**Kick-off: remote sonar survey boat**

Police and volunteer search teams look for missing people in ponds, often from the bank or with divers. They need a small radio-controlled boat that carries a side-imaging sonar over the water while its crew stays ashore. We plan on 10 boats a year.

**Given equipment**
- Sonar set, 1.8 kg in all: head 280 x 170 mm, 55 mm high, with a back 180 x 120 mm and 42 mm deep; transducer 156 x 52 x 30 mm with two M5 threads in its top; GPS receiver 100 mm across.
- The teams' chargers and spares suit a 12 V battery case of 151 x 65 x 94 mm.

**Needs**
- Two hours' search at an average 47 W from 12 V, at 1 m/s.
- Turns on the spot, and backs out of weed.
- Control and live picture at 400 m. Propulsion stops if the signal is lost.
- Works in 150 mm of water, among stones and branches. The transducer must look out level on both sides with nothing in its view.
- Stays afloat when flooded, with everything aboard.
- At most 14 kg, and within 1.2 x 0.4 x 0.65 m with its aerial up, for a van locker.
- Gear stays put under bumps of three times its weight.
- Rain and splashes stay out. Drive and power can be cut from outside, with the boat shut.
- Battery changed on the bank in three minutes, without tools and without disturbing the sonar.

**Money and means**
Aim for a build cost of 3,500 euros without the sonar set, and no more than 1,500 euros of tooling in total. We have machining, sheet-metal, welding, printing, composites and electronics shops. Suppliers nearby do castings, mouldings, extrusions, rubber, foam, springs, gears, cutting of all kinds and finishing.

---

**How much boat 14 kg needs**

I size the hull for the 14 kg limit and expect about 11 kg. A flat-bottomed hull 1,000 mm long and 320 mm wide, with raked ends, sinks 56 mm at 14 kg and 46 mm at 11 kg. With 110 mm of depth that leaves 54 mm of side amidships at the limit. A 700 mm hull with the same ends would sink about 81 mm, leave 29 mm, and make more waves at 1 m/s.

A catamaran is the real alternative. Two floats 110 mm wide sink about 76 mm at 14 kg, have twice the seams, and are too narrow for the sonar head, which would then ride on a bridge above them. The single hull wins.

**A hull without a mould**

A moulded hull would be smooth, but hull and deck moulds would use up the tooling money for ten boats a year. I fold the hull from 1.5 mm 5052-H32 sheet instead: one strip for bow plate, bottom and transom, and one for deck and both sides. Laser, rolls, brake and TIG torch need no special tools. Hull and box take about 0.9 m² of sheet, so 2 mm would add about 1.2 kg. Tenons and slots locate floor, keel, skids and skegs for welding.

**Turning where there is no way on**

A single propeller with a rudder is cheaper, but a rudder does little at rest. Two propellers 114 mm apart turn the boat by running against each other, and reverse to back out of weed.

Each 55 mm propeller, of 38 mm pitch, needs an estimated 0.03 N m at 1 m/s and 0.08 N m when held still, where it should push 12 N. A 12 V brushed motor of the 775 size is rated at 0.08 N m and 4,100 rpm, so it drives directly with no gearbox. Its controller allows 12 A for 2 s, about 0.27 N m, then 4.5 A. A stalled 0.65 ohm winding then takes 4.5² x 0.65 = 13 W, which the motor should pass through its mount to the wet hull. Its fan then stands still and hot copper takes more, so the winding's temperature must be measured with the propeller held.

The shaft is 6 mm 316 bar with a 4 mm stub. Taking the stub at its flat as 3.5 mm round, 0.27 N m gives 32 MPa. The shaft runs in polymer bushes in a bought stern tube. Stainless can't be welded to the aluminium hull, so a 6061 sleeve is welded in, drilled through afterwards to 10.4 mm, and the 10 mm tube is bonded into it. Acetal washers take thrust both ways, with 0.3 mm of float.

**A sole that slides over branches**

A transducer hung on a bracket would be cheap, but the first stone would hit it. I sink it into an HDPE block 56 mm wide, 4 mm wider than the transducer and deeper than its face, with a 27 degree ramp ahead. I expect the boat to trim 2 degrees by the stern, so the saddle slopes by that much to set the transducer level.

Block, keel and skegs all end 48 mm under the flat bottom. The skegs run on under the propellers, 4.5 mm clear of the blade tips. Two side skids keep the boat upright ashore. They start just aft of the transducer's end, out of its side view.

The transducer's lead rises through a standpipe that ends 72 mm above the outer bottom. That is 16 mm above the water even at 14 kg.

**One dry box, and a battery that comes out alone**

Separate hatches for battery, sonar and radio would each need a seal. One box, 526 x 276 mm, covers them all. Its walls sink 3.6 mm into a 12 mm foam gasket in the lid. A hinge and two draw latches close it, and two folding stays hold it open.

The battery stands low on the floor, in a well ahead of the sonar tray. Case to tray is 4.5 mm, so it lifts straight out. A lead battery of this case size holds about 7 Ah: 84 Wh / 47 W = 1.8 h, too little. A 12.8 V, 10 Ah lithium iron phosphate block gives 128 / 47 = 2.7 h. Two motors at 12 A with the rest draw 25.3 A for 2 s, under its 50 A peak.

The sonar head lies screen up on a laser-cut ABS tray 4 mm thick, which rests on ledges along both walls. A second tray carries power board, controllers and radio. Printing trays this large would be slow, and folded metal would need insulation under the board.

**Afloat when flooded**

Six routed blocks of closed-cell foam hold 10.6 L. The battery adds 0.9 L, so these alone carry 11 kg before any metal or plastic is counted. All solids together displace an estimated 15.7 L, which leaves 3 kg in hand even if the boat comes out at 12.7 kg, and 1.7 kg at the 14 kg limit.

**Leads and switches**

Battery leads run along the port side and radio leads to starboard. Receiver and picture link share one whip through a diplexer, which saves a second hole in the deck. Motor leads are tied on the motor cans, so that they can't sag onto the couplings. A sealed master switch and a latching stop button sit in the aft wall and are worked from outside. The stop button drops a relay that cuts both drives and leaves sonar and radio on.

Motors, propellers, stern tubes, couplings, latches, hinge, stays, controllers and radio are all bought. At ten a year, none is worth making.

**Build and service**

Inner plates, sleeves and bulkheads are welded to the bottom, then the deck shell and box walls. The hull is leak-tested, drilled through the sleeves and painted. Foam goes in through the hatch, then latches and stays while the box is empty. Stern tubes, shafts and motors follow, then the transducer, trays, battery and lid. For service the sonar tray comes out first, then the motor plugs are pulled, and the gear tray lifts out.

**Check against the brief**

- Sonar set and battery case: met; both fit as given. Whether the teams' chargers suit lithium iron phosphate is to be tested. Any lead spares last 1.8 h at most, so two hours need spares of the new type.
- Two hours at 47 W: 2.7 h by capacity; the 47 W at 1 m/s is to be tested.
- 1 m/s, turning and backing: to be tested.
- 400 m range and stop on signal loss: to be tested.
- 150 mm of water: met by calculation. At 14 kg, 56 + 48 mm, and about 15 mm more at the skegs from trim, make 119 mm.
- Level, clear view: nothing stands beside the transducer; its level depends on the trim, to be tested.
- Stones and branches: to be tested.
- Afloat when flooded: met by calculation, to be tested.
- 14 kg: estimated at 11 kg, to be weighed.
- Size: met, at 1,036 x 320 x 549 mm over tow eye, drain plug and whip.
- Three times weight: 1.8 kg on the sonar tray gives about 9 MPa in its narrow end strips, low for ABS, which yields near 40 MPa. The rest is to be tested.
- Rain and splashes: to be tested.
- Drive and power cut from outside: met.
- Battery change: two latches, one plug and two straps, no tools; the three minutes are to be timed.
- Cost: not costed; build and tooling must be priced against 3,500 and 1,500 euros before release. Folded sheet, laser-cut trays and bought drive parts serve it.

Ashore, an estimated 21 N on the edge of the open lid tips the boat, which can then fall on a hand or foot. Before release, the lid must be made to lift off instead of standing open, so that no hand can lean on it. The model still has the hinged lid, held open by its stays.

One weak spot stays open: one damaged whip loses both control and picture. The teams must still say whether they can fetch a drifting boat; if not, control needs a second receiver with its own whip. I accept that the gear tray can't come out before the sonar tray.

design.py (build123d, millimetres) builds the pieces and their assembly, and ends with product, the parts list, where each made piece names the folder of its shop programs. Its other words: bodies: what moves as one, the first standing still; joins: how the copies of a body hold; joints: a tree, each at 0 in the pose drawn; stops: copies that meet at the end of a range; loops: pins that close a linkage; cables: drawn only; order: each copy with the way it comes from, and how far; show: about six seconds of the product at work; yearly: how many are made in a year; spec: the ratings, loads, sizes and flows of such a product; drives: what moves each axis; tools: tool points with their payload; balances: it walks, flies, swims or balances. Part 1 of 3:

FILE: design.py
"""Remote sonar search boat: a welded aluminium hull with a lidded equipment box and twin propellers.

x runs aft from the bow plate, y to starboard. Heights are given from the top of the deck.
"""
from math import acos, atan2, cos, degrees, pi, radians, sin, tan

from build123d import *


# ---- Hull
SHEET, BEND_R, PLATE = 1.5, 1.5, 3
LENGTH = 1000
BEAM = 320
DEPTH = 110
SKEG_DEPTH = 48  # fairing, keel, skids and skegs all end at this depth
DECK = DEPTH + SKEG_DEPTH
DECK_EDGE_R = 6
BOW_DEPTH, BOW_RAKE, BOW_R = 64, 21, 600
TRANSOM_DEPTH, STERN_RAKE, STERN_R = 45, 12, 100
BOW_KNUCKLE = (DEPTH - BOW_DEPTH) / tan(radians(BOW_RAKE))
STERN_KNUCKLE = LENGTH - (DEPTH - TRANSOM_DEPTH) / tan(radians(STERN_RAKE))
INSIDE = BEAM / 2 - SHEET
BILGE = -DEPTH + SHEET
FORE_BULKHEAD_X, AFT_BULKHEAD_X = 282, 826
FOAM_PORT_Y, FOAM_PORT_W, BULKHEAD_RIM = 96, 104, 10
HAND_HOLE_W, LIMBER = 64, 8
FOAM_W, BOW_FOAM_X, SIDE_FOAM_W, SIDE_FOAM_X = 100, 70, 65, (338, 822)
WELD_LEG = 3
TENON_L, TENON_PLAY = 20, 0.2  # floor, keel, skids, skegs and struts stand in slots of the bottom, which are welded shut
EYE_Z = -46
BUMPER_D, BUMPER_TIP_D, BUMPER_H = 28, 18, 11
DRAIN_Z, DRAIN_D, DRAIN_THREAD = -25, 16, 10
DRAIN_FLANGE_D, DRAIN_FLANGE, DRAIN_LENGTH = 24, 3, 10
CLEARANCE = {3: 3.4, 4: 4.5, 5: 5.5, 6: 6.6}
PITCH = {3: 0.5, 4: 0.7, 5: 0.8, 6: 1, 10: 1.5}
CLINCH = {4: (5.4, 7.9, 2), 5: (6.4, 8.7, 2), 6: (8.7, 11, 4)}  # shank, body, height
RIVET_HOLE = 3.1
EDGE = 0.3  # lead-in on turned pieces

# ---- Box and lid
BOX_X, BOX_L, BOX_W = 555, 526, 276
BOX_SHEET, LID_SHEET = SHEET, 1.2
HATCH_LEDGE, HATCH_R = 6, 10
LID_TOP, SKIRT, LID_OVERHANG = 102, 40, 6
LID_L, LID_W = BOX_L + 2 * LID_OVERHANG, BOX_W + 2 * LID_OVERHANG
GASKET_T, GASKET_W, GASKET_SQUEEZE, GASKET_INSET = 12, 12, 3.6, 3.2
WALL_H = LID_TOP - LID_SHEET - GASKET_T + GASKET_SQUEEZE
WALL_SCREWS = [(-248, 14), (0, 11), (248, 14)]  # along the box from its middle, and height
STRAP_SCREW_Z = WALL_SCREWS[1][1]
STRAP_W, STRAP_Z = 30, (WELD_LEG + 0.5, 60)
LID_SWING = 110
HINGE_L, HINGE_KNUCKLES, LEAF, KNUCKLE_R = 360, 9, 1.2, 2.7
HINGE_SKIRT = 13  # short, so that the pin lies 3 mm under the gasket's face and the lid shuts down onto the wall
HINGE_Y, HINGE_Z = LID_W / 2 + KNUCKLE_R, LID_TOP - HINGE_SKIRT - 3
HINGE_HOLES = [-160, -80, 0, 80, 160]
WALL_LEAF_Z, LID_LEAF_Z = HINGE_Z - 17, HINGE_Z + 8.5  # rows of screws and of rivets
VENT_AT, VENT_D = (100, 78), 6  # y and height in the aft wall, under the skirt
STOP_AT, STOP_THREAD, STOP_STROKE = (70, 44), 16, 4  # y and height of the stop button in the aft wall
STOP_BODY_L, STOP_TAB_L, STOP_TAB_Y, STOP_COLLAR, STOP_STEM = 22, 6, 4, 10, 10
STOP_BEZEL_D, STOP_SEAL_T, STOP_SEAL_GAP = 22, 1.2, 1  # its sealing washer, free and squeezed
STOP_X = BOX_X + BOX_L / 2 + STOP_SEAL_GAP
SWITCH_AT, SWITCH_THROW = (32, 17), 24  # y and height of the master switch in the aft wall
SWITCH_BODY, SWITCH_BUSH, SWITCH_TAB_X, SWITCH_TAB_L, SWITCH_PIVOT = (30, 17, 20), 12, 8, 8, 5
SWITCH_THREAD, SWITCH_NUT, SWITCH_X = 12, 18, BOX_X + BOX_L / 2 - BOX_SHEET

# ---- Folding lid stays, one flat against each end wall. Points are y and height, layers count from the wall
STAY_WALL_AT, STAY_LID_AT, STAY_RIVETS = Vector(40, 54), Vector(50, 80), [(-14, 16), (14, 16)]
STAY_ARM, STAY_LINK, STAY_W, STAY_T, STAY_TAB = 85, 99, 10, 1.5, (7, 14)
STAY_PIN, STAY_HEAD, STAY_PLAY, STAY_CLIP = 5, 8, 0.2, (4, 9, 0.7)  # the clip's groove, outside and thickness
EYELET_FOOT, EYELET_R, EYELET_LAYER = (60, 3), 8, 9.5
EYELET_H = LID_TOP - LID_SHEET - STAY_LID_AT.Y
LINK_LAYER = EYELET_LAYER - STAY_PLAY - STAY_T
ARM_LAYER = LINK_LAYER - STAY_PLAY - STAY_T

# ---- Draw latches: distance out from the strap, and height
LATCH_W = 15
LATCH_RIVETS_Z, KEEPER_RIVETS_Z = (31, 45), (73, 79.5)
LEVER_PIVOT, LOOP_PIVOT, LOOP_BAR = (6.5, 55), (4, 41), (5.4, 66)
LEVER_SWING, LOOP_SWING, LOOP_WIRE = 110, 170, 2
LEVER_HALF, LEVER_WEB = 6.1, 4.3
LEVER_HEAD = (LEVER_PIVOT[0] - LEAF + LEVER_WEB * cos(radians(LEVER_SWING))) / sin(radians(LEVER_SWING))
SKIRT_OUT = LID_OVERHANG - PLATE

# ---- Puck and whip
PUCK_X, PUCK_D, PUCK_H = 144, 100, 43
PUCK_BASE_H, PUCK_FOOT_D, PUCK_RIM_D, PUCK_BAND = 18.5, 95, 99, 3.2
PUCK_WALL, PUCK_SEAL_T = 4, 4
BRACKET_D, BRACKET_H, BRACKET_POCKET, BRACKET_PLAY = 74, 12, 51, 0.3
BAYONET, BAYONET_Z, BAYONET_TURN = (4, 14, 3), 4, 40  # each lug's reach, width and height
PUCK_FLOOR, PUCK_BORE, PUCK_CABLE_D, PUCK_PCD, PUCK_OUTLET_Z = 5, 30, 22, 42, 8
PUCK_GROOVE_D, PUCK_GROOVE_W, PUCK_GROOVE, PUCK_GASKET_T = 62, 8, 2, 3
PUCK_LOCK_Z, PUCK_LOCK_ANGLE = 10, 225
WHIP_X, WHIP_H, WHIP_D, WHIP_TIP_D, WHIP_TIP_L = 849, 391, 3.5, 6, 22
WHIP_THREAD, WHIP_STUD, WHIP_JACK, WHIP_WASHER_D = 10, 11, 18, 42

# ---- Drive lines. Stations run aft along the shaft from the outboard end of its tube
SHAFT_Y, SHAFT_RAKE, TUBE_END_X, TUBE_END_Z = 57, 10, 872, -110
SLEEVE_D, SLEEVE_WALL, SLEEVE_BORE, SLEEVE = 14, 2, 10.4, (-125, -25)
TUBE_D, TUBE_BORE, TUBE_L, TUBE_HEAD_D, TUBE_HEAD_L = 10, 8, 150, 15, 23
BUSH_L, BUSH_FLANGE = 10, 1  # flanged bush 6 x 8 x 10
SEAL_D, SEAL_W = 11, 4  # shaft seal 6 x 11 x 4
SEAL_SEAT = SEAL_W + BUSH_FLANGE + 0.2
GREASE_AT = -TUBE_L + 19
JOURNAL, STUB, RUNNING_PLAY, SLIP, FLAT_DEPTH = 6, 4, 0.06, 0.04, 0.5
WASHER_D, WASHER_BORE, WASHER_T, END_FLOAT = 15, 6.2, 1.5, 0.3
COLLAR_D, COLLAR_L = 12, 7
DOG_D, DOG_L, LUG_W, LUG_H, SLOT_W, SLOT_DEPTH = 12, 7, 3, 3, 3.1, 3.2
COUPLING_D, COUPLING_L, COUPLING_SPAN, COUPLING_BORE_L, COUPLING_GRIP, COUPLING_SCREW = 14, 50, 18, 10.5, 9, 4.5
PROP_D, PROP_PITCH, PROP_HUB_D, PROP_HUB_L = 55, 38, 12, 18
MOTOR_D, MOTOR_L, MOTOR_BOSS_D, MOTOR_BOSS, MOTOR_HOLES, MOTOR_VENT_D = 42, 66, 17.5, 4.5, 29, 5  # 775 motor face
MOTOR_SHAFT_D, MOTOR_SHAFT_L = 5, 17
MOTOR_TAB_Y, MOTOR_TAB_L = 15, 6
MOTOR_LEAD_D, MOTOR_LEAD_UP = 2.5, 16.5  # the leads lie along the can, one on each side of the fan's outlet
TIE_W, TIE_T, TIE_HEAD, TIE_FROM_FACE = 3.6, 1.2, (5, 6, 5), 38
SHOULDER_AT = BUSH_FLANGE + WASHER_T
PROP_AT = SHOULDER_AT + DOG_L
NUT_AT = PROP_AT + PROP_HUB_L
SHAFT_END, SHAFT_THREAD_L, SHAFT_EDGE, SHAFT_CENTRE = NUT_AT + 6.5, 9, 0.5, 1.6
COLLAR_AT = -TUBE_L - WASHER_T - END_FLOAT - COLLAR_L
COUPLING_AT = COLLAR_AT - 2.2 - COUPLING_L
SHAFT_START = COUPLING_AT + COUPLING_L - COUPLING_GRIP
MOTOR_AT = COUPLING_AT + COUPLING_GRIP - MOTOR_SHAFT_L
TIE_AT = MOTOR_AT - TIE_FROM_FACE
SEAL_LEAD_IN, SEAL_LEAD_ANGLE, FLAT_RAMP = 5.5, 15, 30  # the lead-in starts under the free lip's 5.7
SEAL_LEAD_L = (JOURNAL - SEAL_LEAD_IN) / 2 / tan(radians(SEAL_LEAD_ANGLE))
SHAFT_FLATS = [(SHAFT_START, COLLAR_AT + COLLAR_L - 0.5, JOURNAL), (SHOULDER_AT + 1, PROP_AT - 0.5, STUB)]  # from, to, diameter
MOUNT_T, MOUNT_W, MOUNT_TOP, MOUNT_FOOT, MOUNT_TRAVEL = 2, 68, 23, 46, 3
MOUNT_SCREWS = [(x, y) for x in (619, 640) for y in (-27, 27)]
STRUT_FROM, STRUT_TO, SHOE_DROP, SHOE_END = -66, -30, 32, 32
SKEG_TENON_X, STRUT_TENON_X = 726, 840

# ---- Floor, battery and trays
FLOOR_X, FLOOR_W, FLOOR_H = (294, 677), 190, 10
FLOOR_TOP = BILGE + FLOOR_H
FLOOR_WINDOW_X, FLOOR_WINDOW = 498, (212, 160)
FLOOR_TENONS = [(x, side * (FLOOR_W - SHEET) / 2) for x in (350, 590) for side in (-1, 1)]
BATTERY_X, BATTERY = 340, (65, 151, 94)  # a block of the 7 Ah case size; it stands in an open well ahead of the sonar tray
BATTERY_TAB_X, BATTERY_TAB_Y, BATTERY_TAB_L, BATTERY_HANDLE = 21, 64, 9, (56, 24)
BELT_Y, BELT_W, BELT_T = 42, 20, 1.5
CRADLE_T, BATTERY_PLAY = 5, 1.4  # the battery may be 1 mm over its size
FUSE = (34, 14, 14)
BATTERY_TOP = FLOOR_TOP + BATTERY[2]
CLIP_H, FEED_CLIPS_X, FEED_Z = 7, (450, 650), 14
FEED_X, FEED_PLUG, FEED_PITCH, FEED_IN, FEED_WALL = 352, (14, 6.5, 22), 7.2, 8, 1  # the battery's XT60 plug, and its socket in the port bearer
FEED_FLANGE, FEED_SCREW_X, FEED_DEPTH = (34, 14, 3), 13, 10
CRADLE_SCREW_Y = 84
CRADLE_SCREWS = [(x, y) for x in (-24, 24) for y in (-CRADLE_SCREW_Y, CRADLE_SCREW_Y)]
BEARER_L, BEARER_TOP, BEARER_FOOT, BEARER_FLANGE = 514, 28, WELD_LEG + 0.5, 22.5
TRAY_T, TRAY_W, TRAY_SCREW_Y = 4, 262, 123
TRAY_TOP = BEARER_TOP + TRAY_T
BEARER_ROW = BOX_W / 2 - BOX_SHEET - TRAY_SCREW_Y
SONAR_TRAY_SCREWS, GEAR_TRAY_SCREWS = (-130, 85), (130, 230)  # from the middle of the box
SONAR_TRAY_X, GEAR_TRAY_X = (377, 659), (669, 804)  # both lift straight out between the stays
STOP_NOTCH = (20, 24)  # depth and width
HAND_SLOT_AT, HAND_SLOT = (594, 100), (80, 22)
SONAR_X, SONAR, SONAR_HUMP = 518, (280, 170, 55), (180, 120, 42)
SONAR_SCREWS = [(x, y) for x in (-120, 120) for y in (-73, 73)]
SONAR_WINDOW = (236, 124)
SONAR_PAD_T, SONAR_BOSS = 3, 2
SONAR_SOCKETS = {"GPS": (-1, -22), "transducer": (-1, 35), "power": (1, 26), "network": (1, 46)}  # end and y
SONAR_SOCKET_Z, SOCKET_L, PLUG_L = 10, 6, 16
ESC, ESC_TABS, ESC_PLACES = (46, 36, 22), 24, [(735, -62), (735, -3)]  # they hang under the gear tray
MOTOR_PLUG, MOTOR_PLUG_IN, MOTOR_PLUG_GRIP, MOTOR_PLUG_PITCH, ESC_LEADS_Z = (16, 10, 5), 6, 0.04, 5, 9  # XT30
BRIDGE, BRIDGE_AT, BRIDGE_HOLES, BRIDGE_THREAD, NETWORK_Y = (90, 40, 26), (493, 108), [(-30, 0), (30, 0)], 10, -10
RECEIVER, RECEIVER_AT = (45, 25, 14), (738, 61)
DIPLEXER, DIPLEXER_AT = (30, 28, 14), (730, 90)
TAB_T = 3
JACK_D, JACK_PITCH, JACK_L, JACK_Z, COAX_NUT_L, COAX_PLUG_L = 6.35, 0.7, 6, 7, 5, 14  # SMA, 1/4-36
JACKS = {  # case, its middle, the way that the jack faces along x, and its offset in y
    "bridge": (BRIDGE, BRIDGE_AT, 1, 9), "receiver": (RECEIVER, RECEIVER_AT, -1, 0),
    "high band": (DIPLEXER, DIPLEXER_AT, -1, 8), "low band": (DIPLEXER, DIPLEXER_AT, -1, -8), "both bands": (DIPLEXER, DIPLEXER_AT, 1, 0),
}
CHARGE_AT = (770, 105)
BIGHT_Y = 84
BOARD, BOARD_AT, SPACER_H = (90, 110, 1.6), (742, -28), 6
COVER_AT, COVER, COVER_WALL, COVER_R, COVER_GAP = (736, -30), (110, 146, 50), 1.2, 4, 0.3  # its room inside
COVER_DOOR_X, COVER_DOOR = 776, (21, 16)
PILLARS, PILLAR_THREAD = [(722, -94), (752, 35)], 12
LEAD_SLOT_W = 11  # leads rise through three slots beside the board, under its cover
PORT_SLOT_X, PORT_SLOT_Y = (743, 788), -95
FORE_SLOT_X, FORE_SLOT_Y = 688, (-80, 17)
STARBOARD_SLOT_X, STARBOARD_SLOT_Y = (711, 740), 35
BOARD_HOLES = [(x, y) for x in (-40, 40) for y in (-50, 50)]
BOARD_TOP = TRAY_TOP + SPACER_H + BOARD[2]
BOARD_SOCKETS = {  # middle, direction from pin 1, pitch, pins
    "J1": ((18, -31), 0, 7.2, 2),  # battery
    "J2": ((18, -47), 180, 7.2, 2),  # master switch
    "J3": ((-36, -18), 90, 5, 2),  # port controller supply
    "J4": ((-36, 22), 90, 5, 2),  # starboard controller supply
    "J5": ((-24, 49), 0, 2.5, 2),  # sonar supply
    "J6": ((-10, 49), 0, 2.5, 2),  # bridge supply
    "J7": ((38, -22), 90, 2.5, 2),  # charging socket
    "J8": ((14, 49), 0, 2.5, 4),  # receiver
    "J9": ((-36, -32), 90, 2.5, 3),  # port controller signal
    "J10": ((-36, 36), 90, 2.5, 3),  # starboard controller signal
    "J11": ((14, -5), 180, 2, 2),  # stop button
}

# ---- Transducer, bedded in a fairing block under the bottom
TRANSDUCER_X, TRANSDUCER, TRANSDUCER_R, TRANSDUCER_PLAY = 423, (156, 52, 30), 7, 0.5
TRANSDUCER_SCREWS, TRANSDUCER_THREAD, COUNTERSINK = (-55, 55), 14, 11.6
TRIM, SADDLE = 2, 10  # the boat floats 2 degrees by the stern; the saddle's slope sets the transducer level
FAIRING_X, FAIRING_W, FAIRING_RAMP, FAIRING_LEAD_IN, FAIRING_LAND = (232, 565), 56, 27, 25, 1
FAIRING_FULL_X, FAIRING_TIPS = (335, 503), (12, 6)  # where it has its full width, and the widths of its ends
SADDLE_WINDOW = (84, 30)  # passes the transducer's lead and plug
PADS_X, PAD_D, PAD_CAP, PAD_SPIGOT_D, PAD_SPIGOT, PAD_EDGE = (308, 524), 22, 3, 12, 15, 0.5
PAD_SCREW, PAD_THREAD, PAD_DRILL = 6, 12, 15
FAIRING_HOLE, FAIRING_COUNTERBORE, FAIRING_WASHER = 13, 20, (6.4, 18, 1.6)  # the holes leave the plastic room to grow
PIPE_D, PIPE_WALL, PIPE_L, PIPE_MOUTH = 25, 2, 72, 1  # passes the transducer's 20 mm plug

# ---- Keel and skids. Fairing, keel and skegs make one unbroken sole, and nothing stands in the side beams
KEEL_X, KEEL_RAMP, KEEL_TENON_X = (FAIRING_X[1] + 1, 765), 35, 630  # the ends of its sole
HEEL_SKID_X, HEEL_SKID_L, HEEL_SKID_Y, HEEL_SKID_RAMP = 593, 180, 140, 30

BASE = (Align.CENTER, Align.CENTER, Align.MIN)
HUNG = (Align.CENTER, Align.CENTER, Align.MAX)
CUT = Mode.SUBTRACT


def shaft_point(station, above=0):
    """x and height of a point beside the shaft's line."""
    c, s = cos(radians(SHAFT_RAKE)), sin(radians(SHAFT_RAKE))
    return TUBE_END_X + station * c + above * s, TUBE_END_Z - station * s + above * c


def rake_z(x):
    """Height of the stern rake's outer face."""
    return -TRANSOM_DEPTH - (LENGTH - x) * tan(radians(STERN_RAKE))


def rake_crossing(above=0, inward=0):
    """The station at which a line beside the shaft meets the stern rake."""
    x, z = shaft_point(0, above)
    gap = (rake_z(x) - z) * cos(radians(STERN_RAKE)) + inward
    return -gap / sin(radians(SHAFT_RAKE + STERN_RAKE))


def round_corners(sketch, corners, radius):
    """Rounds the sketch's corners that lie nearest to the given points."""
    fillet([sketch.vertices().sort_by_distance((*p, 0))[0] for p in corners], radius)


def hull_profile(inset=0, top=0):
    """The hull from the side, inset from its outer skin."""
    bow, stern = radians(BOW_RAKE), radians(STERN_RAKE)
    forefoot = (inset, -BOW_DEPTH + inset * (1 / cos(bow) - tan(bow)))
    fore = (BOW_KNUCKLE + inset * tan(bow / 2), -DEPTH + inset)
    aft = (STERN_KNUCKLE - inset * tan(stern / 2), -DEPTH + inset)
    heel = (LENGTH - inset, -TRANSOM_DEPTH + inset * (1 / cos(stern) - tan(stern)))
    with BuildSketch(mode=Mode.PRIVATE) as profile:
        Polygon((inset, top), forefoot, fore, aft, heel, (LENGTH - inset, top), align=None)
        round_corners(profile, [forefoot, heel], max(BEND_R + SHEET - inset, BEND_R))
        round_corners(profile, [fore], BOW_R + SHEET - inset)
        round_corners(profile, [aft], STERN_R + SHEET - inset)
    return profile.sketch


def arch(width, height, radius, top=0):
    """A rectangle that hangs from top, with its two upper corners rounded."""
    with BuildSketch(mode=Mode.PRIVATE) as shape:
        with Locations((0, top)):
            Rectangle(width, height, align=(Align.CENTER, Align.MAX))
        fillet(shape.vertices().group_by(Axis.Y)[-1], radius)
    return shape.sketch


def channel(width, height, thickness=SHEET, radius=BEND_R, top=0):
    """The section of a sheet with both edges folded down."""
    with BuildSketch(mode=Mode.PRIVATE) as shape:
        add(arch(width, height, radius + thickness, top))
        add(arch(width - 2 * thickness, height, radius, top - thickness), mode=CUT)
    return shape.sketch


def bore(plane, places, diameter, depth):
    """Round holes that reach depth to each side of the plane."""
    with BuildSketch(mode=Mode.PRIVATE) as circles:
        with Locations(*places):
            Circle(diameter / 2)
    extrude(plane * circles.sketch, amount=depth, both=True, dir=plane.z_dir, mode=CUT)


def turned(*outline):
    """Revolves an outline of (radius, z) about z."""
    with BuildSketch(mode=Mode.PRIVATE) as section:
        Polygon(*outline, align=None)
    revolve(Plane.XZ * section.sketch, Axis.Z)


def ring_outline(outer, inner, start, end, edge=EDGE):
    """Outline of a plain ring with its four edges chamfered."""
    ro, ri = outer / 2, inner / 2
    return [(ri + edge, start), (ro - edge, start), (ro, start + edge), (ro, end - edge), (ro - edge, end), (ri + edge, end), (ri, end - edge), (ri, start + edge)]


def radial_hole(diameter, z, reach):
    """A hole from the axis out along x."""
    with Locations(Plane.YZ.location * Pos(0, z)):
        Cylinder(diameter / 2, reach, align=BASE, mode=CUT)


def polar(diameter, count, start=0):
    return [(diameter / 2 * cos(radians(start + k * 360 / count)), diameter / 2 * sin(radians(start + k * 360 / count))) for k in range(count)]


def tenon(x, z, rake=0):
    """A tab on a plate's edge, which ends flush in its slot in the bottom."""
    return Pos(x, z) * Rectangle(TENON_L, 2 * SHEET, rotation=rake, mode=Mode.PRIVATE)


def rake_plane(x, z):
    c, s = cos(radians(STERN_RAKE)), sin(radians(STERN_RAKE))
    return Plane((x, 0, z), x_dir=(c, 0, s), z_dir=(-s, 0, c))


def stay_pose(swing):
    """The directions of a stay's arm and link, in degrees up from starboard, with the lid open by swing."""
    hinge = Vector(HINGE_Y, HINGE_Z)
    reach = hinge + (STAY_LID_AT - hinge).rotate(Axis.Z, -swing) - STAY_WALL_AT
    way, span = degrees(atan2(reach.Y, reach.X)), reach.length
    arm, link = (degrees(acos((a * a + span * span - b * b) / (2 * a * span))) for a, b in ((STAY_ARM, STAY_LINK), (STAY_LINK, STAY_ARM)))
    return way + arm, way - link


def saddle_point(x, z):
    """x and height from the bottom of a point on the transducer."""
    point = Vector(x, z).rotate(Axis.Z, TRIM)
    return TRANSDUCER_X + point.X, point.Y - SADDLE


PUCK_SCREWS = polar(PUCK_PCD, 3)
HEEL_SKIDS = [(HEEL_SKID_X, side * HEEL_SKID_Y) for side in (-1, 1)]
SADDLE_SEAT = Pos(TRANSDUCER_X, 0, -SADDLE) * Rot(0, -TRIM, 0)
SADDLE_SCREWS = [SADDLE_SEAT * Pos(x, 0, -saddle_point(x, 0)[1] / cos(radians(TRIM))) for x in TRANSDUCER_SCREWS]  # where they leave the fairing's top
SADDLE_SINK = (COUNTERSINK - 11.2) / 2


# ---------------------------------------------------------------- Hull
def make_deck_shell():
    """Deck and both sides, folded from one sheet."""
    with BuildPart() as shell:
        with BuildSketch(Plane.YZ):
            add(channel(BEAM, DEPTH + 1, radius=DECK_EDGE_R - SHEET))
        extrude(amount=LENGTH)
        with BuildSketch(Plane.XZ):
            add(hull_profile(top=1))
        extrude(amount=BEAM, both=True, mode=Mode.INTERSECT)
        with BuildSketch():
            with Locations((BOX_X, 0)):
                RectangleRounded(BOX_L - 2 * HATCH_LEDGE, BOX_W - 2 * HATCH_LEDGE, HATCH_R)  # hatch
            with Locations((PUCK_X, 0)):
                Circle(PUCK_CABLE_D / 2)
                with Locations(*PUCK_SCREWS):
                    Circle(CLINCH[4][0] / 2)
            with Locations((WHIP_X, 0)):
                Circle(WHIP_THREAD / 2 + 0.15)
        extrude(amount=-SHEET, mode=CUT)
    return shell.part


def make_bottom():
    """Bow plate, both rakes, flat and transom in one strip that fits between the sides."""
    crossing = sin(radians(SHAFT_RAKE + STERN_RAKE))
    with BuildPart() as bottom:
        with BuildSketch(Plane.XZ):
            add(hull_profile())
            add(hull_profile(SHEET, top=1), mode=CUT)
        extrude(amount=BEAM / 2, both=True)
        with BuildSketch(Plane.YZ):
            add(arch(2 * INSIDE, DEPTH, DECK_EDGE_R - SHEET, -SHEET))
        extrude(amount=LENGTH + 1, both=True, mode=Mode.INTERSECT)
        with BuildSketch(rake_plane(*shaft_point(rake_crossing(inward=SHEET / 2)))):  # the sleeves pass at a slant
            with Locations((0, -SHAFT_Y), (0, SHAFT_Y)):
                Ellipse((SLEEVE_D + SHEET) / 2 / crossing + 0.3, SLEEVE_D / 2 + 0.3)
        extrude(amount=SHEET, both=True, mode=CUT)
        for x in (SKEG_TENON_X, STRUT_TENON_X):
            with BuildSketch(rake_plane(x, rake_z(x))):
                with Locations((0, -SHAFT_Y), (0, SHAFT_Y)):
                    Rectangle(TENON_L + TENON_PLAY, PLATE + TENON_PLAY)
            extrude(amount=SHEET + 1, both=True, mode=CUT)
        with BuildSketch(Plane.XY.offset(-DEPTH)):
            with Locations((KEEL_TENON_X, 0), *HEEL_SKIDS):
                Rectangle(TENON_L + TENON_PLAY, PLATE + TENON_PLAY)
            with Locations(*FLOOR_TENONS):
                Rectangle(TENON_L + TENON_PLAY, SHEET + TENON_PLAY)
        extrude(amount=SHEET, mode=CUT)
        bore(Plane.YZ, [(0, EYE_Z)], CLINCH[6][0], 2 * SHEET)
        bore(Plane.YZ.offset(LENGTH), [(0, DRAIN_Z)], DRAIN_D + 0.2, 2 * SHEET)
        bore(Plane.XY.offset(-DEPTH), [(TRANSDUCER_X, 0)], PIPE_D + 0.2, 2 * SHEET)
        bore(Plane.XY.offset(-DEPTH), [(x, 0) for x in PADS_X], PAD_SPIGOT_D + 0.2, 2 * SHEET)
    return bottom.part


FORE_BULKHEAD_H = DEPTH - 2 * SHEET
AFT_BULKHEAD_H = -rake_z(AFT_BULKHEAD_X + SHEET) - SHEET / cos(radians(STERN_RAKE)) - SHEET


def bulkhead(height):
    """A frame with two ports for the foam, a hand hole and limber notches"""
    with BuildPart() as frame:
        with BuildSketch():
            add(arch(2 * INSIDE, height, DECK_EDGE_R - SHEET))
            with Locations((0, -height / 2)):
                RectangleRounded(HAND_HOLE_W, height - 3 * BULKHEAD_RIM, 15, mode=CUT)
                with Locations((-FOAM_PORT_Y, 0), (FOAM_PORT_Y, 0)):
                    RectangleRounded(FOAM_PORT_W, height - 2 * BULKHEAD_RIM, 2, mode=CUT)
            with Locations((0, -height), (-INSIDE, -height), (INSIDE, -height)):
                Circle(LIMBER, mode=CUT)
        extrude(amount=SHEET)
    return frame.part


def make_fore_bulkhead():
    return bulkhead(FORE_BULKHEAD_H)


def make_aft_bulkhead():
    return bulkhead(AFT_BULKHEAD_H)


def foam_block(start, end, top, bottom, width):
    """Closed-cell flotation, cut to clear the bottom"""
    with BuildPart() as block:
        with BuildSketch():
            with Locations((start, bottom)):
                Rectangle(end - start, top - bottom, align=Align.MIN)
            add(hull_profile(SHEET + 3), mode=Mode.INTERSECT)
        extrude(amount=width)
    return block.part


FOAM_TOP = -SHEET - BULKHEAD_RIM - 1


def make_bow_foam():
    return foam_block(BOW_FOAM_X, FORE_BULKHEAD_X - 4, FOAM_TOP, FOAM_TOP - FORE_BULKHEAD_H + 2 * BULKHEAD_RIM + 2, FOAM_W)


def make_side_foam():
    return foam_block(*SIDE_FOAM_X, -DECK_EDGE_R, FLOOR_TOP + 1, SIDE_FOAM_W)


def make_stern_foam():
    return foam_block(AFT_BULKHEAD_X + 5, LENGTH - 8, FOAM_TOP, FOAM_TOP - AFT_BULKHEAD_H + 2 * BULKHEAD_RIM + 2, FOAM_W)


FLOOR_NUTS = [(BATTERY_X + x, y) for x, y in CRADLE_SCREWS] + [(x, side * SHAFT_Y + y) for side in (-1, 1) for x, y in MOUNT_SCREWS]
BELT_SLOTS = [(end * (BATTERY[0] + BELT_T) / 2, side * BELT_Y) for end in (-1, 1) for side in (-1, 1)]


def make_floor():
    """A channel that stiffens the bottom and keeps battery and motors above the bilge"""
    with BuildPart() as floor:
        with BuildSketch(Plane.YZ.offset(FLOOR_X[0])):
            add(channel(FLOOR_W, FLOOR_H))
        extrude(amount=FLOOR_X[1] - FLOOR_X[0])
        with BuildSketch(Plane.XY.offset(-FLOOR_H)):
            with Locations(*FLOOR_TENONS):
                Rectangle(TENON_L, SHEET)
        extrude(amount=-SHEET)
        with BuildSketch():
            with Locations(*FLOOR_NUTS):
                Circle(CLINCH[4][0] / 2)
            with Locations(*[(BATTERY_X + x, y) for x, y in BELT_SLOTS]):
                SlotCenterToCenter(BELT_W, 3.5, rotation=90)
            with Locations((FLOOR_WINDOW_X, 0)):
                RectangleRounded(*FLOOR_WINDOW, 15)  # for the standpipe, and a sponge in the bilge
        extrude(amount=-SHEET, mode=CUT)
    return floor.part


def make_skeg():
    """Carries the sleeve from below and runs on under the propeller as a guard"""
    under = -SLEEVE_D / 2
    root = shaft_point(rake_crossing(under) + 8, under)
    toe, shoe = shaft_point(SHOE_END, -SHOE_DROP), shaft_point(-6, -SHOE_DROP)
    start = STERN_KNUCKLE + 16
    crook = (root[0] - 12, rake_z(root[0] - 12))
    foot = (start + 90, -DECK)
    with BuildPart() as skeg:
        with BuildSketch() as outline:
            Polygon((start, rake_z(start)), (start, rake_z(start) - 4), foot, (toe[0], -DECK), toe, shoe, shaft_point(STRUT_TO, under), root, crook, align=None)
            round_corners(outline, [foot], 60)
            round_corners(outline, [shoe], 10)
            round_corners(outline, [toe, (toe[0], -DECK)], 2)
            add(tenon(SKEG_TENON_X, rake_z(SKEG_TENON_X), STERN_RAKE))
        extrude(amount=PLATE)
    return skeg.part


def make_tube_strut():
    """The web between sleeve and bottom"""
    fore, aft = shaft_point(STRUT_FROM, SLEEVE_D / 2), shaft_point(STRUT_TO, SLEEVE_D / 2)
    with BuildPart() as strut:
        with BuildSketch():
            Polygon(fore, aft, (aft[0] + 10, rake_z(aft[0] + 10)), (fore[0], rake_z(fore[0])), align=None)
            add(tenon(STRUT_TENON_X, rake_z(STRUT_TENON_X), STERN_RAKE))
        extrude(amount=PLATE)
    return strut.part


def make_keel():
    """Carries the fairing's sole on to the skegs, so that a branch or rope finds no pocket, ahead or astern"""
    toe, heel = ((x, -DECK) for x in KEEL_X)
    top = (heel[0] + DECK / tan(radians(KEEL_RAMP)), 0)
    with BuildPart() as keel:
        with BuildSketch() as outline:
            Polygon((toe[0], 0), toe, heel, top, align=None)
            round_corners(outline, [heel], 60)
            round_corners(outline, [toe], 2)
            add(hull_profile(top=1), mode=CUT)
            add(tenon(KEEL_TENON_X, -DEPTH))
        extrude(amount=PLATE)
    return keel.part


def make_heel_skid():
    """Keeps the boat upright ashore. It is ramped at both ends, and stands aft of the side beams and no deeper than the keel"""
    with BuildPart() as skid:
        with BuildSketch() as outline:
            Trapezoid(HEEL_SKID_L, SKEG_DEPTH - 1, HEEL_SKID_RAMP, rotation=180, align=(Align.CENTER, Align.MIN))
            fillet(outline.vertices().group_by(Axis.Y)[0], 20)
            Rectangle(HEEL_SKID_L, 1, align=(Align.CENTER, Align.MIN))
            add(tenon(0, 1))
        extrude(amount=PLATE)
    return skid.part


def make_tube_sleeve():
    """Welded between skeg and strut, then drilled through. The stern tube is bonded in after painting, so that no weld bows its bearings"""
    with BuildPart() as sleeve:
        with BuildSketch(Plane.XY.offset(SLEEVE[0])):
            Circle(SLEEVE_D / 2)
            Circle(SLEEVE_BORE / 2, mode=CUT)
        extrude(amount=SLEEVE[1] - SLEEVE[0])
    return sleeve.part


def make_standpipe():
    """Stands right over the transducer, and brings its lead in above the waterline; both mouths are chamfered, for lead and bung"""
    outer, inner = PIPE_D / 2, PIPE_D / 2 - PIPE_WALL
    with BuildPart() as pipe:
        turned((inner + PIPE_MOUTH, 0), (outer, 0), (outer, PIPE_L), (inner + PIPE_MOUTH, PIPE_L), (inner, PIPE_L - PIPE_MOUTH), (inner, PIPE_MOUTH))
    return pipe.part


def make_transducer_pad():
    """Seal-welded round its cap inside the bottom. Its spigot takes a knock on the fairing and the screw's pull, and its blind thread keeps the hull tight"""
    cap, spigot, end, core = PAD_D / 2, PAD_SPIGOT_D / 2, -SHEET - PAD_SPIGOT, (PAD_SCREW - PITCH[PAD_SCREW]) / 2
    with BuildPart() as pad:
        turned((PAD_SCREW / 2, end), (spigot - PAD_EDGE, end), (spigot, end + PAD_EDGE), (spigot, 0), (cap, 0), (cap, PAD_CAP), (0, PAD_CAP),
               (0, end + PAD_DRILL + 0.6 * core), (core, end + PAD_DRILL), (core, end + PAD_THREAD), (PAD_SCREW / 2, end + PAD_THREAD))
    return pad.part


def make_drain_boss():
    """Welded into the transom, M10"""
    r, inner = DRAIN_FLANGE_D / 2, DRAIN_FLANGE - DRAIN_LENGTH
    with BuildPart() as boss:
        turned((DRAIN_THREAD / 2, inner), (DRAIN_D / 2 - 0.5, inner), (DRAIN_D / 2, inner + 0.5), (DRAIN_D / 2, 0), (r, 0), (r, DRAIN_FLANGE - 0.5), (r - 0.5, DRAIN_FLANGE), (DRAIN_THREAD / 2, DRAIN_FLANGE))
    return boss.part


def make_bow_bumper():
    """Black nose cone under the tow eye."""
    hole = CLEARANCE[6] / 2
    with BuildPart() as bumper:
        turned((hole, 0), (BUMPER_D / 2, 0), (BUMPER_D / 2, BUMPER_H / 2), (BUMPER_TIP_D / 2, BUMPER_H), (hole, BUMPER_H))
    return bumper.part


# ---------------------------------------------------------------- Box and lid
def make_box_wall():
    """The port wall and both end walls, welded to the deck from inside. The top edge of all walls is filed round, but drawn square"""
    plan = Plane((0, -BOX_W / 2, 0), x_dir=(-1, 0, 0), z_dir=(0, 0, 1))
    with BuildPart() as wall:
        with BuildSketch(plan):
            add(channel(BOX_L, BOX_W, BOX_SHEET))
        extrude(amount=WALL_H)
        port, front = Plane.XZ.offset(BOX_W / 2), Plane.YZ.offset(-BOX_L / 2)
        bore(port, WALL_SCREWS, CLEARANCE[5], 2 * SHEET)
        bore(front, [(0, STRAP_SCREW_Z)], CLEARANCE[5], 2 * SHEET)
        bore(Plane.YZ.offset(BOX_L / 2), [VENT_AT], VENT_D, 2 * SHEET)
        bore(Plane.YZ.offset(BOX_L / 2), [STOP_AT], STOP_THREAD + 0.2, 2 * SHEET)
        bore(Plane.YZ.offset(BOX_L / 2), [SWITCH_AT], SWITCH_THREAD + 0.2, 2 * SHEET)
        bore(Plane.YZ, [STAY_WALL_AT + Vector(rivet) for rivet in STAY_RIVETS], RIVET_HOLE, BOX_L)  # under the skirt
        for face in (port, front):
            bore(face, [(0, z) for z in LATCH_RIVETS_Z], RIVET_HOLE, 2 * SHEET)
    return wall.part


def make_hinge_wall():
    """The starboard wall"""
    with BuildPart() as wall:
        with BuildSketch():
            Rectangle(BOX_L - 2 * BOX_SHEET, WALL_H, align=(Align.CENTER, Align.MIN))
            with Locations(*WALL_SCREWS):
                Circle(CLEARANCE[5] / 2, mode=CUT)
            with Locations(*[(x, WALL_LEAF_Z) for x in HINGE_HOLES]):
                Circle(CLINCH[4][0] / 2, mode=CUT)
        extrude(amount=BOX_SHEET)
    return wall.part


def make_latch_strap():
    """Stiffens the wall under a latch and packs it out toward the skirt."""
    with BuildPart() as strap:
        with BuildSketch():
            with Locations((0, sum(STRAP_Z) / 2)):
                RectangleRounded(STRAP_W, STRAP_Z[1] - STRAP_Z[0], 1.5)
            with Locations((0, STRAP_SCREW_Z)):
                Circle(CLEARANCE[5] / 2, mode=CUT)
            with Locations(*[(0, z) for z in LATCH_RIVETS_Z]):
                Circle(RIVET_HOLE / 2, mode=CUT)
        extrude(amount=PLATE)
    return strap.part


def make_lid():
    """A folded pan; the side skirts lap the end skirts. Its corner seams lie outside the gasket and are filled before painting, but drawn open"""
    fold, relief, gap = BEND_R + LID_SHEET, 0.6, 0.2
    with BuildPart() as lid:
        with BuildSketch(Plane.YZ):
            add(channel(LID_W, SKIRT, LID_SHEET, top=LID_TOP))
        extrude(amount=LID_L / 2 - fold, both=True)
        with BuildSketch(Plane.XZ):
            add(channel(LID_L, SKIRT, LID_SHEET, top=LID_TOP))
        extrude(amount=LID_W / 2 - fold, both=True)
        with BuildSketch(Plane.XY.offset(LID_TOP - SKIRT)):
            with GridLocations(0, LID_W - LID_SHEET, 1, 2):
                Rectangle(LID_L, LID_SHEET)
            with GridLocations(LID_L - LID_SHEET, 0, 2, 1):
                Rectangle(LID_SHEET, LID_W - 2 * LID_SHEET - 2 * gap)
        extrude(amount=SKIRT - fold - relief)
        with Locations((0, LID_W / 2 - LID_SHEET / 2, LID_TOP - HINGE_SKIRT)):
            Box(LID_L + 1, LID_SHEET + gap, SKIRT, align=HUNG, mode=CUT)
        for face in (Plane.XZ.offset(LID_W / 2), Plane.YZ.offset(-LID_L / 2)):
            bore(face, [(0, z) for z in KEEPER_RIVETS_Z], RIVET_HOLE, 2 * SHEET)
        bore(Plane.XZ.offset(-LID_W / 2), [(x, LID_LEAF_Z) for x in HINGE_HOLES], RIVET_HOLE, 2 * SHEET)
    return lid.part


def make_lid_gasket():
    """Soft closed-cell EPDM frame; the wall's edge squeezes it by 25 to 35% over 0.6 mm of error either way, and shears it 1.6 mm at the hinge"""
    length, width = LID_L - 2 * GASKET_INSET, LID_W - 2 * GASKET_INSET
    with BuildPart() as gasket:
        with BuildSketch():
            RectangleRounded(length, width, 2)
            RectangleRounded(length - 2 * GASKET_W, width - 2 * GASKET_W, 5, mode=CUT)
        extrude(amount=GASKET_T)
    return gasket.part


def make_eyelet():
    """Welded under the lid, inside the gasket, for a stay's pin"""
    with BuildPart() as eyelet:
        with BuildSketch() as outline:
            Rectangle(*EYELET_FOOT, align=(Align.CENTER, Align.MIN))
            Rectangle(2 * EYELET_R, EYELET_H, align=(Align.CENTER, Align.MIN))
            round_corners(outline, [(way * EYELET_R, EYELET_FOOT[1]) for way in (-1, 1)], 3)
            with Locations((0, EYELET_H)):
                Circle(EYELET_R)
                Circle((STAY_PIN + 0.3) / 2, mode=CUT)
        extrude(amount=PLATE)
    return eyelet.part


def make_tray_bearer():
    """An angle along each side wall, pierced to fit either; its back lies on y = 0"""
    with BuildPart() as bearer:
        with BuildSketch(Plane.YZ):
            with Locations((BEARER_FLANGE, 0)):
                add(channel(2 * BEARER_FLANGE, BEARER_TOP - BEARER_FOOT, top=BEARER_TOP))
            Rectangle(2 * BEARER_FLANGE, 2 * BEARER_TOP, mode=Mode.INTERSECT)
        extrude(amount=BEARER_L / 2, both=True)
        bore(Plane.XZ, WALL_SCREWS, CLINCH[5][0], 2 * SHEET)
        with BuildSketch(Plane.XY.offset(BEARER_TOP)):
            with Locations(*sorted({(way * x, BEARER_ROW) for way in (-1, 1) for x in SONAR_TRAY_SCREWS + GEAR_TRAY_SCREWS})):
                Circle(CLINCH[4][0] / 2)
            with Locations((FEED_X - BOX_X, BEARER_ROW)):
                RectangleRounded(FEED_PLUG[0] + 2 * FEED_WALL + 0.6, FEED_PLUG[1] + 2 * FEED_WALL + 0.6, 0.5)
                with GridLocations(2 * FEED_SCREW_X, 0, 2, 1):
                    Circle(CLEARANCE[3] / 2)
        extrude(amount=-SHEET, mode=CUT)
    return bearer.part


# ---------------------------------------------------------------- Puck and whip
def make_whip_washer():
    """Spreads a knock on the whip over the deck"""
    with BuildPart() as washer:
        Cylinder(WHIP_WASHER_D / 2, PLATE, align=BASE)
        Cylinder(WHIP_THREAD / 2 + 0.25, PLATE, align=BASE, mode=CUT)
    return washer.part


def make_puck_gasket():
    """Closed-cell EPDM ring outside the screws, squeezed by a third with 70 N"""
    with BuildPart() as gasket:
        with BuildSketch():
            Circle((PUCK_GROOVE_D + PUCK_GROOVE_W - 1) / 2)
            Circle((PUCK_GROOVE_D - PUCK_GROOVE_W + 1) / 2, mode=CUT)
        extrude(amount=PUCK_GASKET_T)
    return gasket.part


# ---------------------------------------------------------------- Drive line, built along z, which points aft
def make_shaft():
    """Ground bar, h8. It goes in and out from inboard, stub first, so that only its lead-in and journal meet the seal's lip, from behind.
    The nut clamps propeller and dog against its shoulder, so that none of its pull reaches the bearings"""
    r, stub, flat_end = JOURNAL / 2, STUB / 2, SHAFT_FLATS[0][1]
    with BuildPart() as shaft:
        turned((0, SHAFT_START), (r - SHAFT_EDGE, SHAFT_START), (r, SHAFT_START + SHAFT_EDGE), (r, SHOULDER_AT - SEAL_LEAD_L), (SEAL_LEAD_IN / 2, SHOULDER_AT), (stub, SHOULDER_AT),
               (stub, SHAFT_END - SHAFT_EDGE), (stub - SHAFT_EDGE, SHAFT_END), (SHAFT_CENTRE / 2, SHAFT_END), (0, SHAFT_END - SHAFT_CENTRE / 2))
        for start, end, d in SHAFT_FLATS:
            with Locations((d / 2 - FLAT_DEPTH, 0, start)):
                Box(1, JOURNAL, end - start, align=(Align.MIN, Align.CENTER, Align.MIN), mode=CUT)
        with BuildSketch(Plane.XZ):  # the long flat runs out in a ramp, in case the shaft is ever drawn aft
            Polygon((r - FLAT_DEPTH, flat_end), (r + FLAT_DEPTH, flat_end), (r + FLAT_DEPTH, flat_end + 2 * FLAT_DEPTH / tan(radians(FLAT_RAMP))), align=None)
        extrude(amount=r, both=True, mode=CUT)
    return shaft.part


def mount_section(inset):
    """The room inside one face of the motor mount, from the side."""
    x, z = shaft_point(MOTOR_AT + MOUNT_T - inset)
    foot, slope = FLOOR_TOP + inset, tan(radians(SHAFT_RAKE))
    corner = (x - (z - foot) * slope, foot)
    top = shaft_point(MOTOR_AT + MOUNT_T - inset, MOUNT_TOP + inset)
    toe = corner[0] - MOUNT_FOOT - inset
    with BuildSketch(mode=Mode.PRIVATE) as side:
        Polygon((toe, foot), corner, top, (toe, top[1] + (top[0] - toe) * slope), align=None)
        round_corners(side, [corner], 2 * MOUNT_T - inset)
    return side.sketch


def make_motor_mount():
    """An angle bent to the shaft's rake. Its slots set the shafts' depth in the coupling, and it leads the motor's heat to the wet bottom"""
    x, z = shaft_point(MOTOR_AT)
    face = Plane((x, 0, z), x_dir=(0, 1, 0), z_dir=(cos(radians(SHAFT_RAKE)), 0, -sin(radians(SHAFT_RAKE))))
    with BuildPart() as mount:
        with BuildSketch(Plane.XZ):
            add(mount_section(0))
            add(mount_section(MOUNT_T), mode=CUT)
        extrude(amount=MOUNT_W / 2, both=True)
        corners = mount.edges().filter_by(GeomType.LINE).filter_by(lambda e: abs(e.length - MOUNT_T) < 0.01)
        fillet(corners.sort_by(Axis.Z)[-2:], 12)
        fillet(mount.edges().filter_by(Axis.Z).sort_by(Axis.X)[:2], 3)
        bore(face, [(0, 0)], MOTOR_BOSS_D + 0.2, 2 * MOUNT_T)
        bore(face, polar(MOTOR_HOLES, 2), CLEARANCE[4], 2 * MOUNT_T)
        bore(face, polar(MOTOR_HOLES, 2, 90), MOTOR_VENT_D, 1.5 * MOUNT_T)  # air for the motor's fan
        with BuildSketch(Plane.XY.offset(FLOOR_TOP)):
            with Locations(*MOUNT_SCREWS):
                SlotCenterToCenter(MOUNT_TRAVEL, CLEARANCE[4])
        extrude(amount=MOUNT_T, mode=CUT)
    return mount.part

# ---------------------------------------------------------------- Transducer fairing, cradle, trays and board
def fairing_side():
    """A ramp ahead, and a notch for the transducer, whose face lies 5 to 11 mm above the sole, with a lead-in at each end."""
    (nose, tail), half, sole = FAIRING_X, TRANSDUCER[0] / 2 + TRANSDUCER_PLAY, -SKEG_DEPTH
    fore_lip, fore_top, aft_top, aft_lip = (saddle_point(x, z) for x, z in ((-half, -TRANSDUCER[2]), (-half, 0), (half, 0), (half, -TRANSDUCER[2])))
    foot = (nose + (SKEG_DEPTH - FAIRING_LAND) / tan(radians(FAIRING_RAMP)), sole)
    fore_sole, aft_sole = ((x + way * (z - sole) / tan(radians(FAIRING_LEAD_IN)), sole) for (x, z), way in ((fore_lip, -1), (aft_lip, 1)))
    with BuildSketch(mode=Mode.PRIVATE) as side:
        Polygon((nose, 0), (nose, -FAIRING_LAND), foot, fore_sole, fore_lip, fore_top, aft_top, aft_lip, aft_sole, (tail, sole), (tail, 0), align=None)
        round_corners(side, [foot, fore_sole, aft_sole], 15)
        round_corners(side, [fore_top, aft_top], TRANSDUCER_R)
    return side.sketch


def fairing_plan():
    """Pointed at both ends, so that it turns a stone aside and leaves the water smooth."""
    half, tips = FAIRING_W / 2, [(x, width / 2) for x, width in zip(FAIRING_X, FAIRING_TIPS)]
    with BuildSketch(mode=Mode.PRIVATE) as plan:
        with BuildLine():
            for side in (-1, 1):
                Line(*[(x, side * half) for x in FAIRING_FULL_X])
                for x, (tip_x, tip_y), way in zip(FAIRING_FULL_X, tips, (-1, 1)):
                    TangentArc((x, side * half), (tip_x, side * tip_y), tangent=(way, 0))
            for x, y in tips:
                Line((x, -y), (x, y))
        make_face()
    return plan.sketch


def fairing_window():
    with BuildSketch(mode=Mode.PRIVATE) as window:
        with Locations((TRANSDUCER_X, 0)):
            SlotOverall(*SADDLE_WINDOW)
    return window.sketch


def make_transducer_fairing():
    """Wider and deeper than the transducer, so that a blow from ahead or astern goes into the block, which lifts the boat over it. Its top lies on z = 0.
    It is bedded on sealant, which also stops its counterbores and the gaps to transducer and keel"""
    sink = (COUNTERSINK - CLEARANCE[5]) / 2
    with BuildPart() as fairing:
        with BuildSketch(Plane.XZ):
            add(fairing_side())
        extrude(amount=FAIRING_W, both=True)
        with BuildSketch():
            add(fairing_plan())
        extrude(amount=-SKEG_DEPTH, mode=Mode.INTERSECT)
        with BuildSketch():
            add(fairing_window())
            with Locations(*[(x, 0) for x in PADS_X]):
                Circle(FAIRING_HOLE / 2)
        extrude(amount=-SKEG_DEPTH, mode=CUT)
        with Locations(*[(x, 0, -PAD_SPIGOT) for x in PADS_X]):
            Cylinder(FAIRING_COUNTERBORE / 2, SKEG_DEPTH, align=HUNG, mode=CUT)
        with Locations(*SADDLE_SCREWS):
            Cylinder(CLEARANCE[5] / 2, 2 * SADDLE, align=HUNG, mode=CUT)
            with Locations((0, 0, -sink)):
                Cone(CLEARANCE[5] / 2, COUNTERSINK / 2 + 1, sink + 1, align=BASE, mode=CUT)
    return fairing.part


def make_battery_cradle():
    """A frame that locates the battery on the floor"""
    with BuildPart() as cradle:
        with BuildSketch():
            RectangleRounded(BATTERY[0] + 22, FLOOR_W - 6, 6)
            Rectangle(BATTERY[0] + BATTERY_PLAY, BATTERY[1] + BATTERY_PLAY, mode=CUT)
            with Locations(*BELT_SLOTS):
                RectangleRounded(2 * BELT_T + 2, BELT_W + 4, 1, mode=CUT)
            with Locations(*CRADLE_SCREWS):
                Circle(CLEARANCE[4] / 2, mode=CUT)
        extrude(amount=CRADLE_T)
    return cradle.part


def tray_screws(places):
    return [(BOX_X + x, side * TRAY_SCREW_Y) for x in places for side in (-1, 1)]


def make_sonar_tray():
    """Carries head and bridge, and stays in while the battery is changed. The head's back and plugs hang through its window"""
    with BuildPart() as tray:
        with BuildSketch():
            with Locations((sum(SONAR_TRAY_X) / 2, 0)):
                RectangleRounded(SONAR_TRAY_X[1] - SONAR_TRAY_X[0], TRAY_W, 6)
            with Locations(*tray_screws(SONAR_TRAY_SCREWS), *[(SONAR_X + x, y) for x, y in SONAR_SCREWS]):
                Circle(CLEARANCE[4] / 2, mode=CUT)
            with Locations((SONAR_X, 0)):
                RectangleRounded(*SONAR_WINDOW, 6, mode=CUT)
            with Locations(*BRIDGE_SCREWS):
                Circle(CLEARANCE[3] / 2, mode=CUT)
            with Locations(*[(HAND_SLOT_AT[0], side * HAND_SLOT_AT[1]) for side in (-1, 1)]):
                SlotOverall(*HAND_SLOT, mode=CUT)
        extrude(amount=TRAY_T)
    return tray.part


def make_sonar_pad():
    """Foam frame under the head's bezel"""
    with BuildPart() as pad:
        with BuildSketch():
            RectangleRounded(SONAR[0] - 4, SONAR[1] - 4, 12)
            RectangleRounded(*SONAR_WINDOW, 6, mode=CUT)
            with Locations(*SONAR_SCREWS):
                Circle(5.5, mode=CUT)
        extrude(amount=SONAR_PAD_T)
    return pad.part


ESC_SCREWS = [(x, y + side * ESC_TABS) for x, y in ESC_PLACES for side in (-1, 1)]
BRIDGE_SCREWS = [(BRIDGE_AT[0] + x, BRIDGE_AT[1] + y) for x, y in BRIDGE_HOLES]
BOARD_SCREWS = [(BOARD_AT[0] + x, BOARD_AT[1] + y) for x, y in BOARD_HOLES]


def make_gear_tray():
    """Carries the board to port, the controllers under it, and the radio to starboard"""
    with BuildPart() as tray:
        with BuildSketch():
            with Locations((sum(GEAR_TRAY_X) / 2, 0)):
                RectangleRounded(GEAR_TRAY_X[1] - GEAR_TRAY_X[0], TRAY_W, 6)
            with Locations(*tray_screws(GEAR_TRAY_SCREWS), *PILLARS):
                Circle(CLEARANCE[4] / 2, mode=CUT)
            with Locations(*ESC_SCREWS, *BOARD_SCREWS):
                Circle(CLEARANCE[3] / 2, mode=CUT)
            with Locations(CHARGE_AT):
                Circle(4.1, mode=CUT)
            for (start, end), y in ((PORT_SLOT_X, PORT_SLOT_Y), (STARBOARD_SLOT_X, STARBOARD_SLOT_Y)):
                with Locations(((start + end) / 2, y)):
                    SlotOverall(end - start, LEAD_SLOT_W, mode=CUT)
            with Locations((FORE_SLOT_X, sum(FORE_SLOT_Y) / 2)):
                SlotOverall(FORE_SLOT_Y[1] - FORE_SLOT_Y[0], LEAD_SLOT_W, rotation=90, mode=CUT)
            with Locations((GEAR_TRAY_X[1], STOP_AT[0])):
                RectangleRounded(2 * STOP_NOTCH[0], STOP_NOTCH[1], 4, mode=CUT)
        extrude(amount=TRAY_T)
    return tray.part


def make_board_cover():
    """Keeps drips and wet hands off board, fuses and plugs. Every lead comes in from below or by the low door, so none leads water in"""
    length, width, height = COVER
    with BuildPart() as cover:
        with BuildSketch(Plane.XY.offset(COVER_GAP)):
            RectangleRounded(length + 2 * COVER_WALL, width + 2 * COVER_WALL, COVER_R + COVER_WALL)
        extrude(amount=height + COVER_WALL - COVER_GAP)
        chamfer(cover.edges().group_by(Axis.Z)[-1], 0.4)
        with BuildSketch():
            RectangleRounded(length, width, COVER_R)
        extrude(amount=height, mode=CUT)
        with BuildSketch(Plane.XZ.offset(-width / 2)):
            with Locations((COVER_DOOR_X - COVER_AT[0], 0)):
                RectangleRounded(COVER_DOOR[0], 2 * COVER_DOOR[1], 3)
        extrude(amount=2 * COVER_WALL, both=True, mode=CUT)
        bore(Plane.XY.offset(height), [(x - COVER_AT[0], y - COVER_AT[1]) for x, y in PILLARS], CLEARANCE[4], 2 * COVER_WALL)
    return cover.part


def make_power_board():
    """Fuses, drive relay, sonar filter, 5 V regulator and the steering mixer. It has a conformal coat, and the contacts masked from it are greased"""
    with BuildPart() as board:
        with BuildSketch():
            Rectangle(*BOARD[:2])
            with Locations(*BOARD_HOLES):
                Circle(1.6, mode=CUT)
        extrude(amount=BOARD[2])
    return board.part


def board_pin(socket, pin=None):
    """Where a socket's pin, or its middle, lies on the board."""
    (x, y), angle, pitch, pins = BOARD_SOCKETS[socket]
    along = 0 if pin is None else (pin - (pins + 1) / 2) * pitch
    return x + along * cos(radians(angle)), y + along * sin(radians(angle))


# ---------------------------------------------------------------- Bought units
def make_gps_receiver():
    """The puck's dome. Dome, seal and base are one sealed unit, and its bracket comes with it."""
    r, rim, spigot = PUCK_D / 2, PUCK_BASE_H + PUCK_BAND, PUCK_RIM_D / 2 - PUCK_WALL
    with BuildPart() as dome:
        with BuildSketch(Plane.XZ) as section:
            with BuildLine():
                Polyline((0, PUCK_H), (0, PUCK_BASE_H), (spigot, PUCK_BASE_H), (spigot, rim), (r, rim), (r - 1, PUCK_H - 8))
                RadiusArc((r - 1, PUCK_H - 8), (0, PUCK_H), -3 * r)
            make_face()
            round_corners(section, [(r - 1, PUCK_H - 8)], 11)
        revolve(axis=Axis.Z)
        with Locations((0, 0, PUCK_H - 1)):
            Cone(3.5, 2, 2.5, align=BASE)  # status lamp
    return dome.part


def make_puck_seal():
    """The black band between dome and base, which squeeze it by a fifth."""
    with BuildPart() as seal:
        Cylinder(PUCK_RIM_D / 2 - 0.2, PUCK_SEAL_T)
        Cylinder(PUCK_RIM_D / 2 - PUCK_WALL, PUCK_SEAL_T, mode=CUT)
    return seal.part


def make_puck_base():
    """Twists onto the bracket, and a set screw locks it."""
    bore_r = BRACKET_D / 2 + BRACKET_PLAY
    track_r, low, high = bore_r + BAYONET[0], BAYONET_Z, BAYONET_Z + BAYONET[2] + BRACKET_PLAY
    with BuildPart() as base:
        turned((bore_r, 0), (PUCK_FOOT_D / 2, 0), (PUCK_RIM_D / 2, PUCK_FLOOR), (PUCK_RIM_D / 2, PUCK_BASE_H), (0, PUCK_BASE_H), (0, PUCK_OUTLET_Z), (6, PUCK_OUTLET_Z),
               (6, BRACKET_H), (bore_r, BRACKET_H), (bore_r, high), (track_r, high), (track_r, low), (bore_r, low))
        with PolarLocations(bore_r, 3, -BAYONET_TURN):
            Box(2 * BAYONET[0], BAYONET[1] + 2, low, align=BASE, mode=CUT)
        with Locations(Rot(0, 0, PUCK_LOCK_ANGLE) * Pos(bore_r - 1, 0, 0)):
            radial_hole(4, PUCK_LOCK_Z, PUCK_D)
    return base.part


def make_puck_bracket():
    """Screwed hard to the deck. One gasket seals it to the deck, the other to the puck"""
    hole, pocket, r = PUCK_BORE / 2, BRACKET_POCKET / 2, BRACKET_D / 2
    with BuildPart() as bracket:
        turned((hole, 0), (r, 0), (r, BRACKET_H), (pocket, BRACKET_H), (pocket, PUCK_FLOOR), (hole, PUCK_FLOOR))
        with Locations((0, 0, BAYONET_Z)), PolarLocations(r, 3):
            Box(2 * BAYONET[0] - 1, *BAYONET[1:], align=BASE)
        with BuildSketch(Plane.XY, Plane.XY.offset(BRACKET_H - PUCK_GROOVE)):
            Circle((PUCK_GROOVE_D + PUCK_GROOVE_W) / 2)
            Circle((PUCK_GROOVE_D - PUCK_GROOVE_W) / 2, mode=CUT)
        extrude(amount=PUCK_GROOVE, mode=CUT)
        bore(Plane.XY, PUCK_SCREWS, CLEARANCE[4], PUCK_FLOOR + 1)
    return bracket.part


def make_deck_grommet():
    """Slit, so that it goes round the GPS lead"""
    r, lip = PUCK_CABLE_D / 2, PUCK_CABLE_D / 2 + 2
    with BuildPart() as grommet:
        turned((3, -SHEET - 1.5), (lip - 1, -SHEET - 1.5), (lip, -SHEET), (r, -SHEET), (r, 0), (lip, 0), (lip - 1, 1.5), (3, 1.5))
    return grommet.part


def make_whip():
    """Steel whip with a tip cap, on a sealed bulkhead base with an SMA jack below."""
    rod, tip, stud = WHIP_D / 2, WHIP_TIP_D / 2, WHIP_THREAD / 2
    with BuildPart() as whip:
        turned((0, -WHIP_JACK), (JACK_D / 2, -WHIP_JACK), (JACK_D / 2, -WHIP_STUD), (stud, -WHIP_STUD), (stud, 0), (7.5, 0), (7.5, 3), (5, 5), (4, 30), (rod, 38), (rod, WHIP_H - WHIP_TIP_L),
               (tip - 0.5, WHIP_H - WHIP_TIP_L + 1), (tip, WHIP_H - 2), (tip - 1.5, WHIP_H), (0, WHIP_H))
    return whip.part


def make_tow_eye():
    with BuildPart() as eye:
        Cylinder(3, 18, align=HUNG)
        Cone(6, 4, 3, align=BASE)
        with Locations((0, 0, 8)):
            Torus(5.5, 1.8, rotation=(0, 90, 0))
    return eye.part


def make_drain_plug():
    with BuildPart() as plug:
        Cylinder(DRAIN_THREAD / 2, 10, align=HUNG)
        Cylinder(9, 2, align=BASE)
        with BuildSketch():
            RegularPolygon(6.5, 6, major_radius=False)
        extrude(amount=7)
    return plug.part


def make_pipe_bung():
    """A slit rubber bung; the pipe squeezes its wall by 11%, which shuts it on the transducer's lead"""
    inner = PIPE_D / 2 - PIPE_WALL + 1
    with BuildPart() as bung:
        turned((2.5, -12), (inner - 1.5, -12), (inner, -9), (inner, 0), (PIPE_D / 2, 0), (PIPE_D / 2, 3), (2.5, 3))
    return bung.part


def knuckles(first):
    """Middles of every second knuckle along the hinge."""
    return [(k - (HINGE_KNUCKLES - 1) / 2) * HINGE_L / HINGE_KNUCKLES for k in range(first, HINGE_KNUCKLES, 2)]


def make_hinge_wall_leaf():
    """The cranked leaf with the pin; built about the pin"""
    wall, step, r = BOX_W / 2 - HINGE_Y, HINGE_L / HINGE_KNUCKLES, KNUCKLE_R
    screws = WALL_LEAF_Z - HINGE_Z
    with BuildPart() as leaf:
        with BuildSketch(Plane.YZ):
            Polygon((wall, screws - 7), (wall + LEAF, screws - 7), (wall + LEAF, -11), (LEAF - r, -5.5), (LEAF - r, -3.2), (-r, -3.2), (-r, -5), (wall, -10.5), align=None)
        extrude(amount=HINGE_L / 2, both=True)
        for x in knuckles(0):
            with BuildSketch(Plane.YZ.offset(x)):
                Circle(r)
                with Locations((-r, -4)):
                    Rectangle(LEAF, 4, align=Align.MIN)
            extrude(amount=step / 2, both=True)
        Cylinder(1.5, HINGE_L, rotation=(0, 90, 0))
        bore(Plane.XZ.offset(-wall), [(x, screws) for x in HINGE_HOLES], CLEARANCE[4], 2 * LEAF)
    return leaf.part
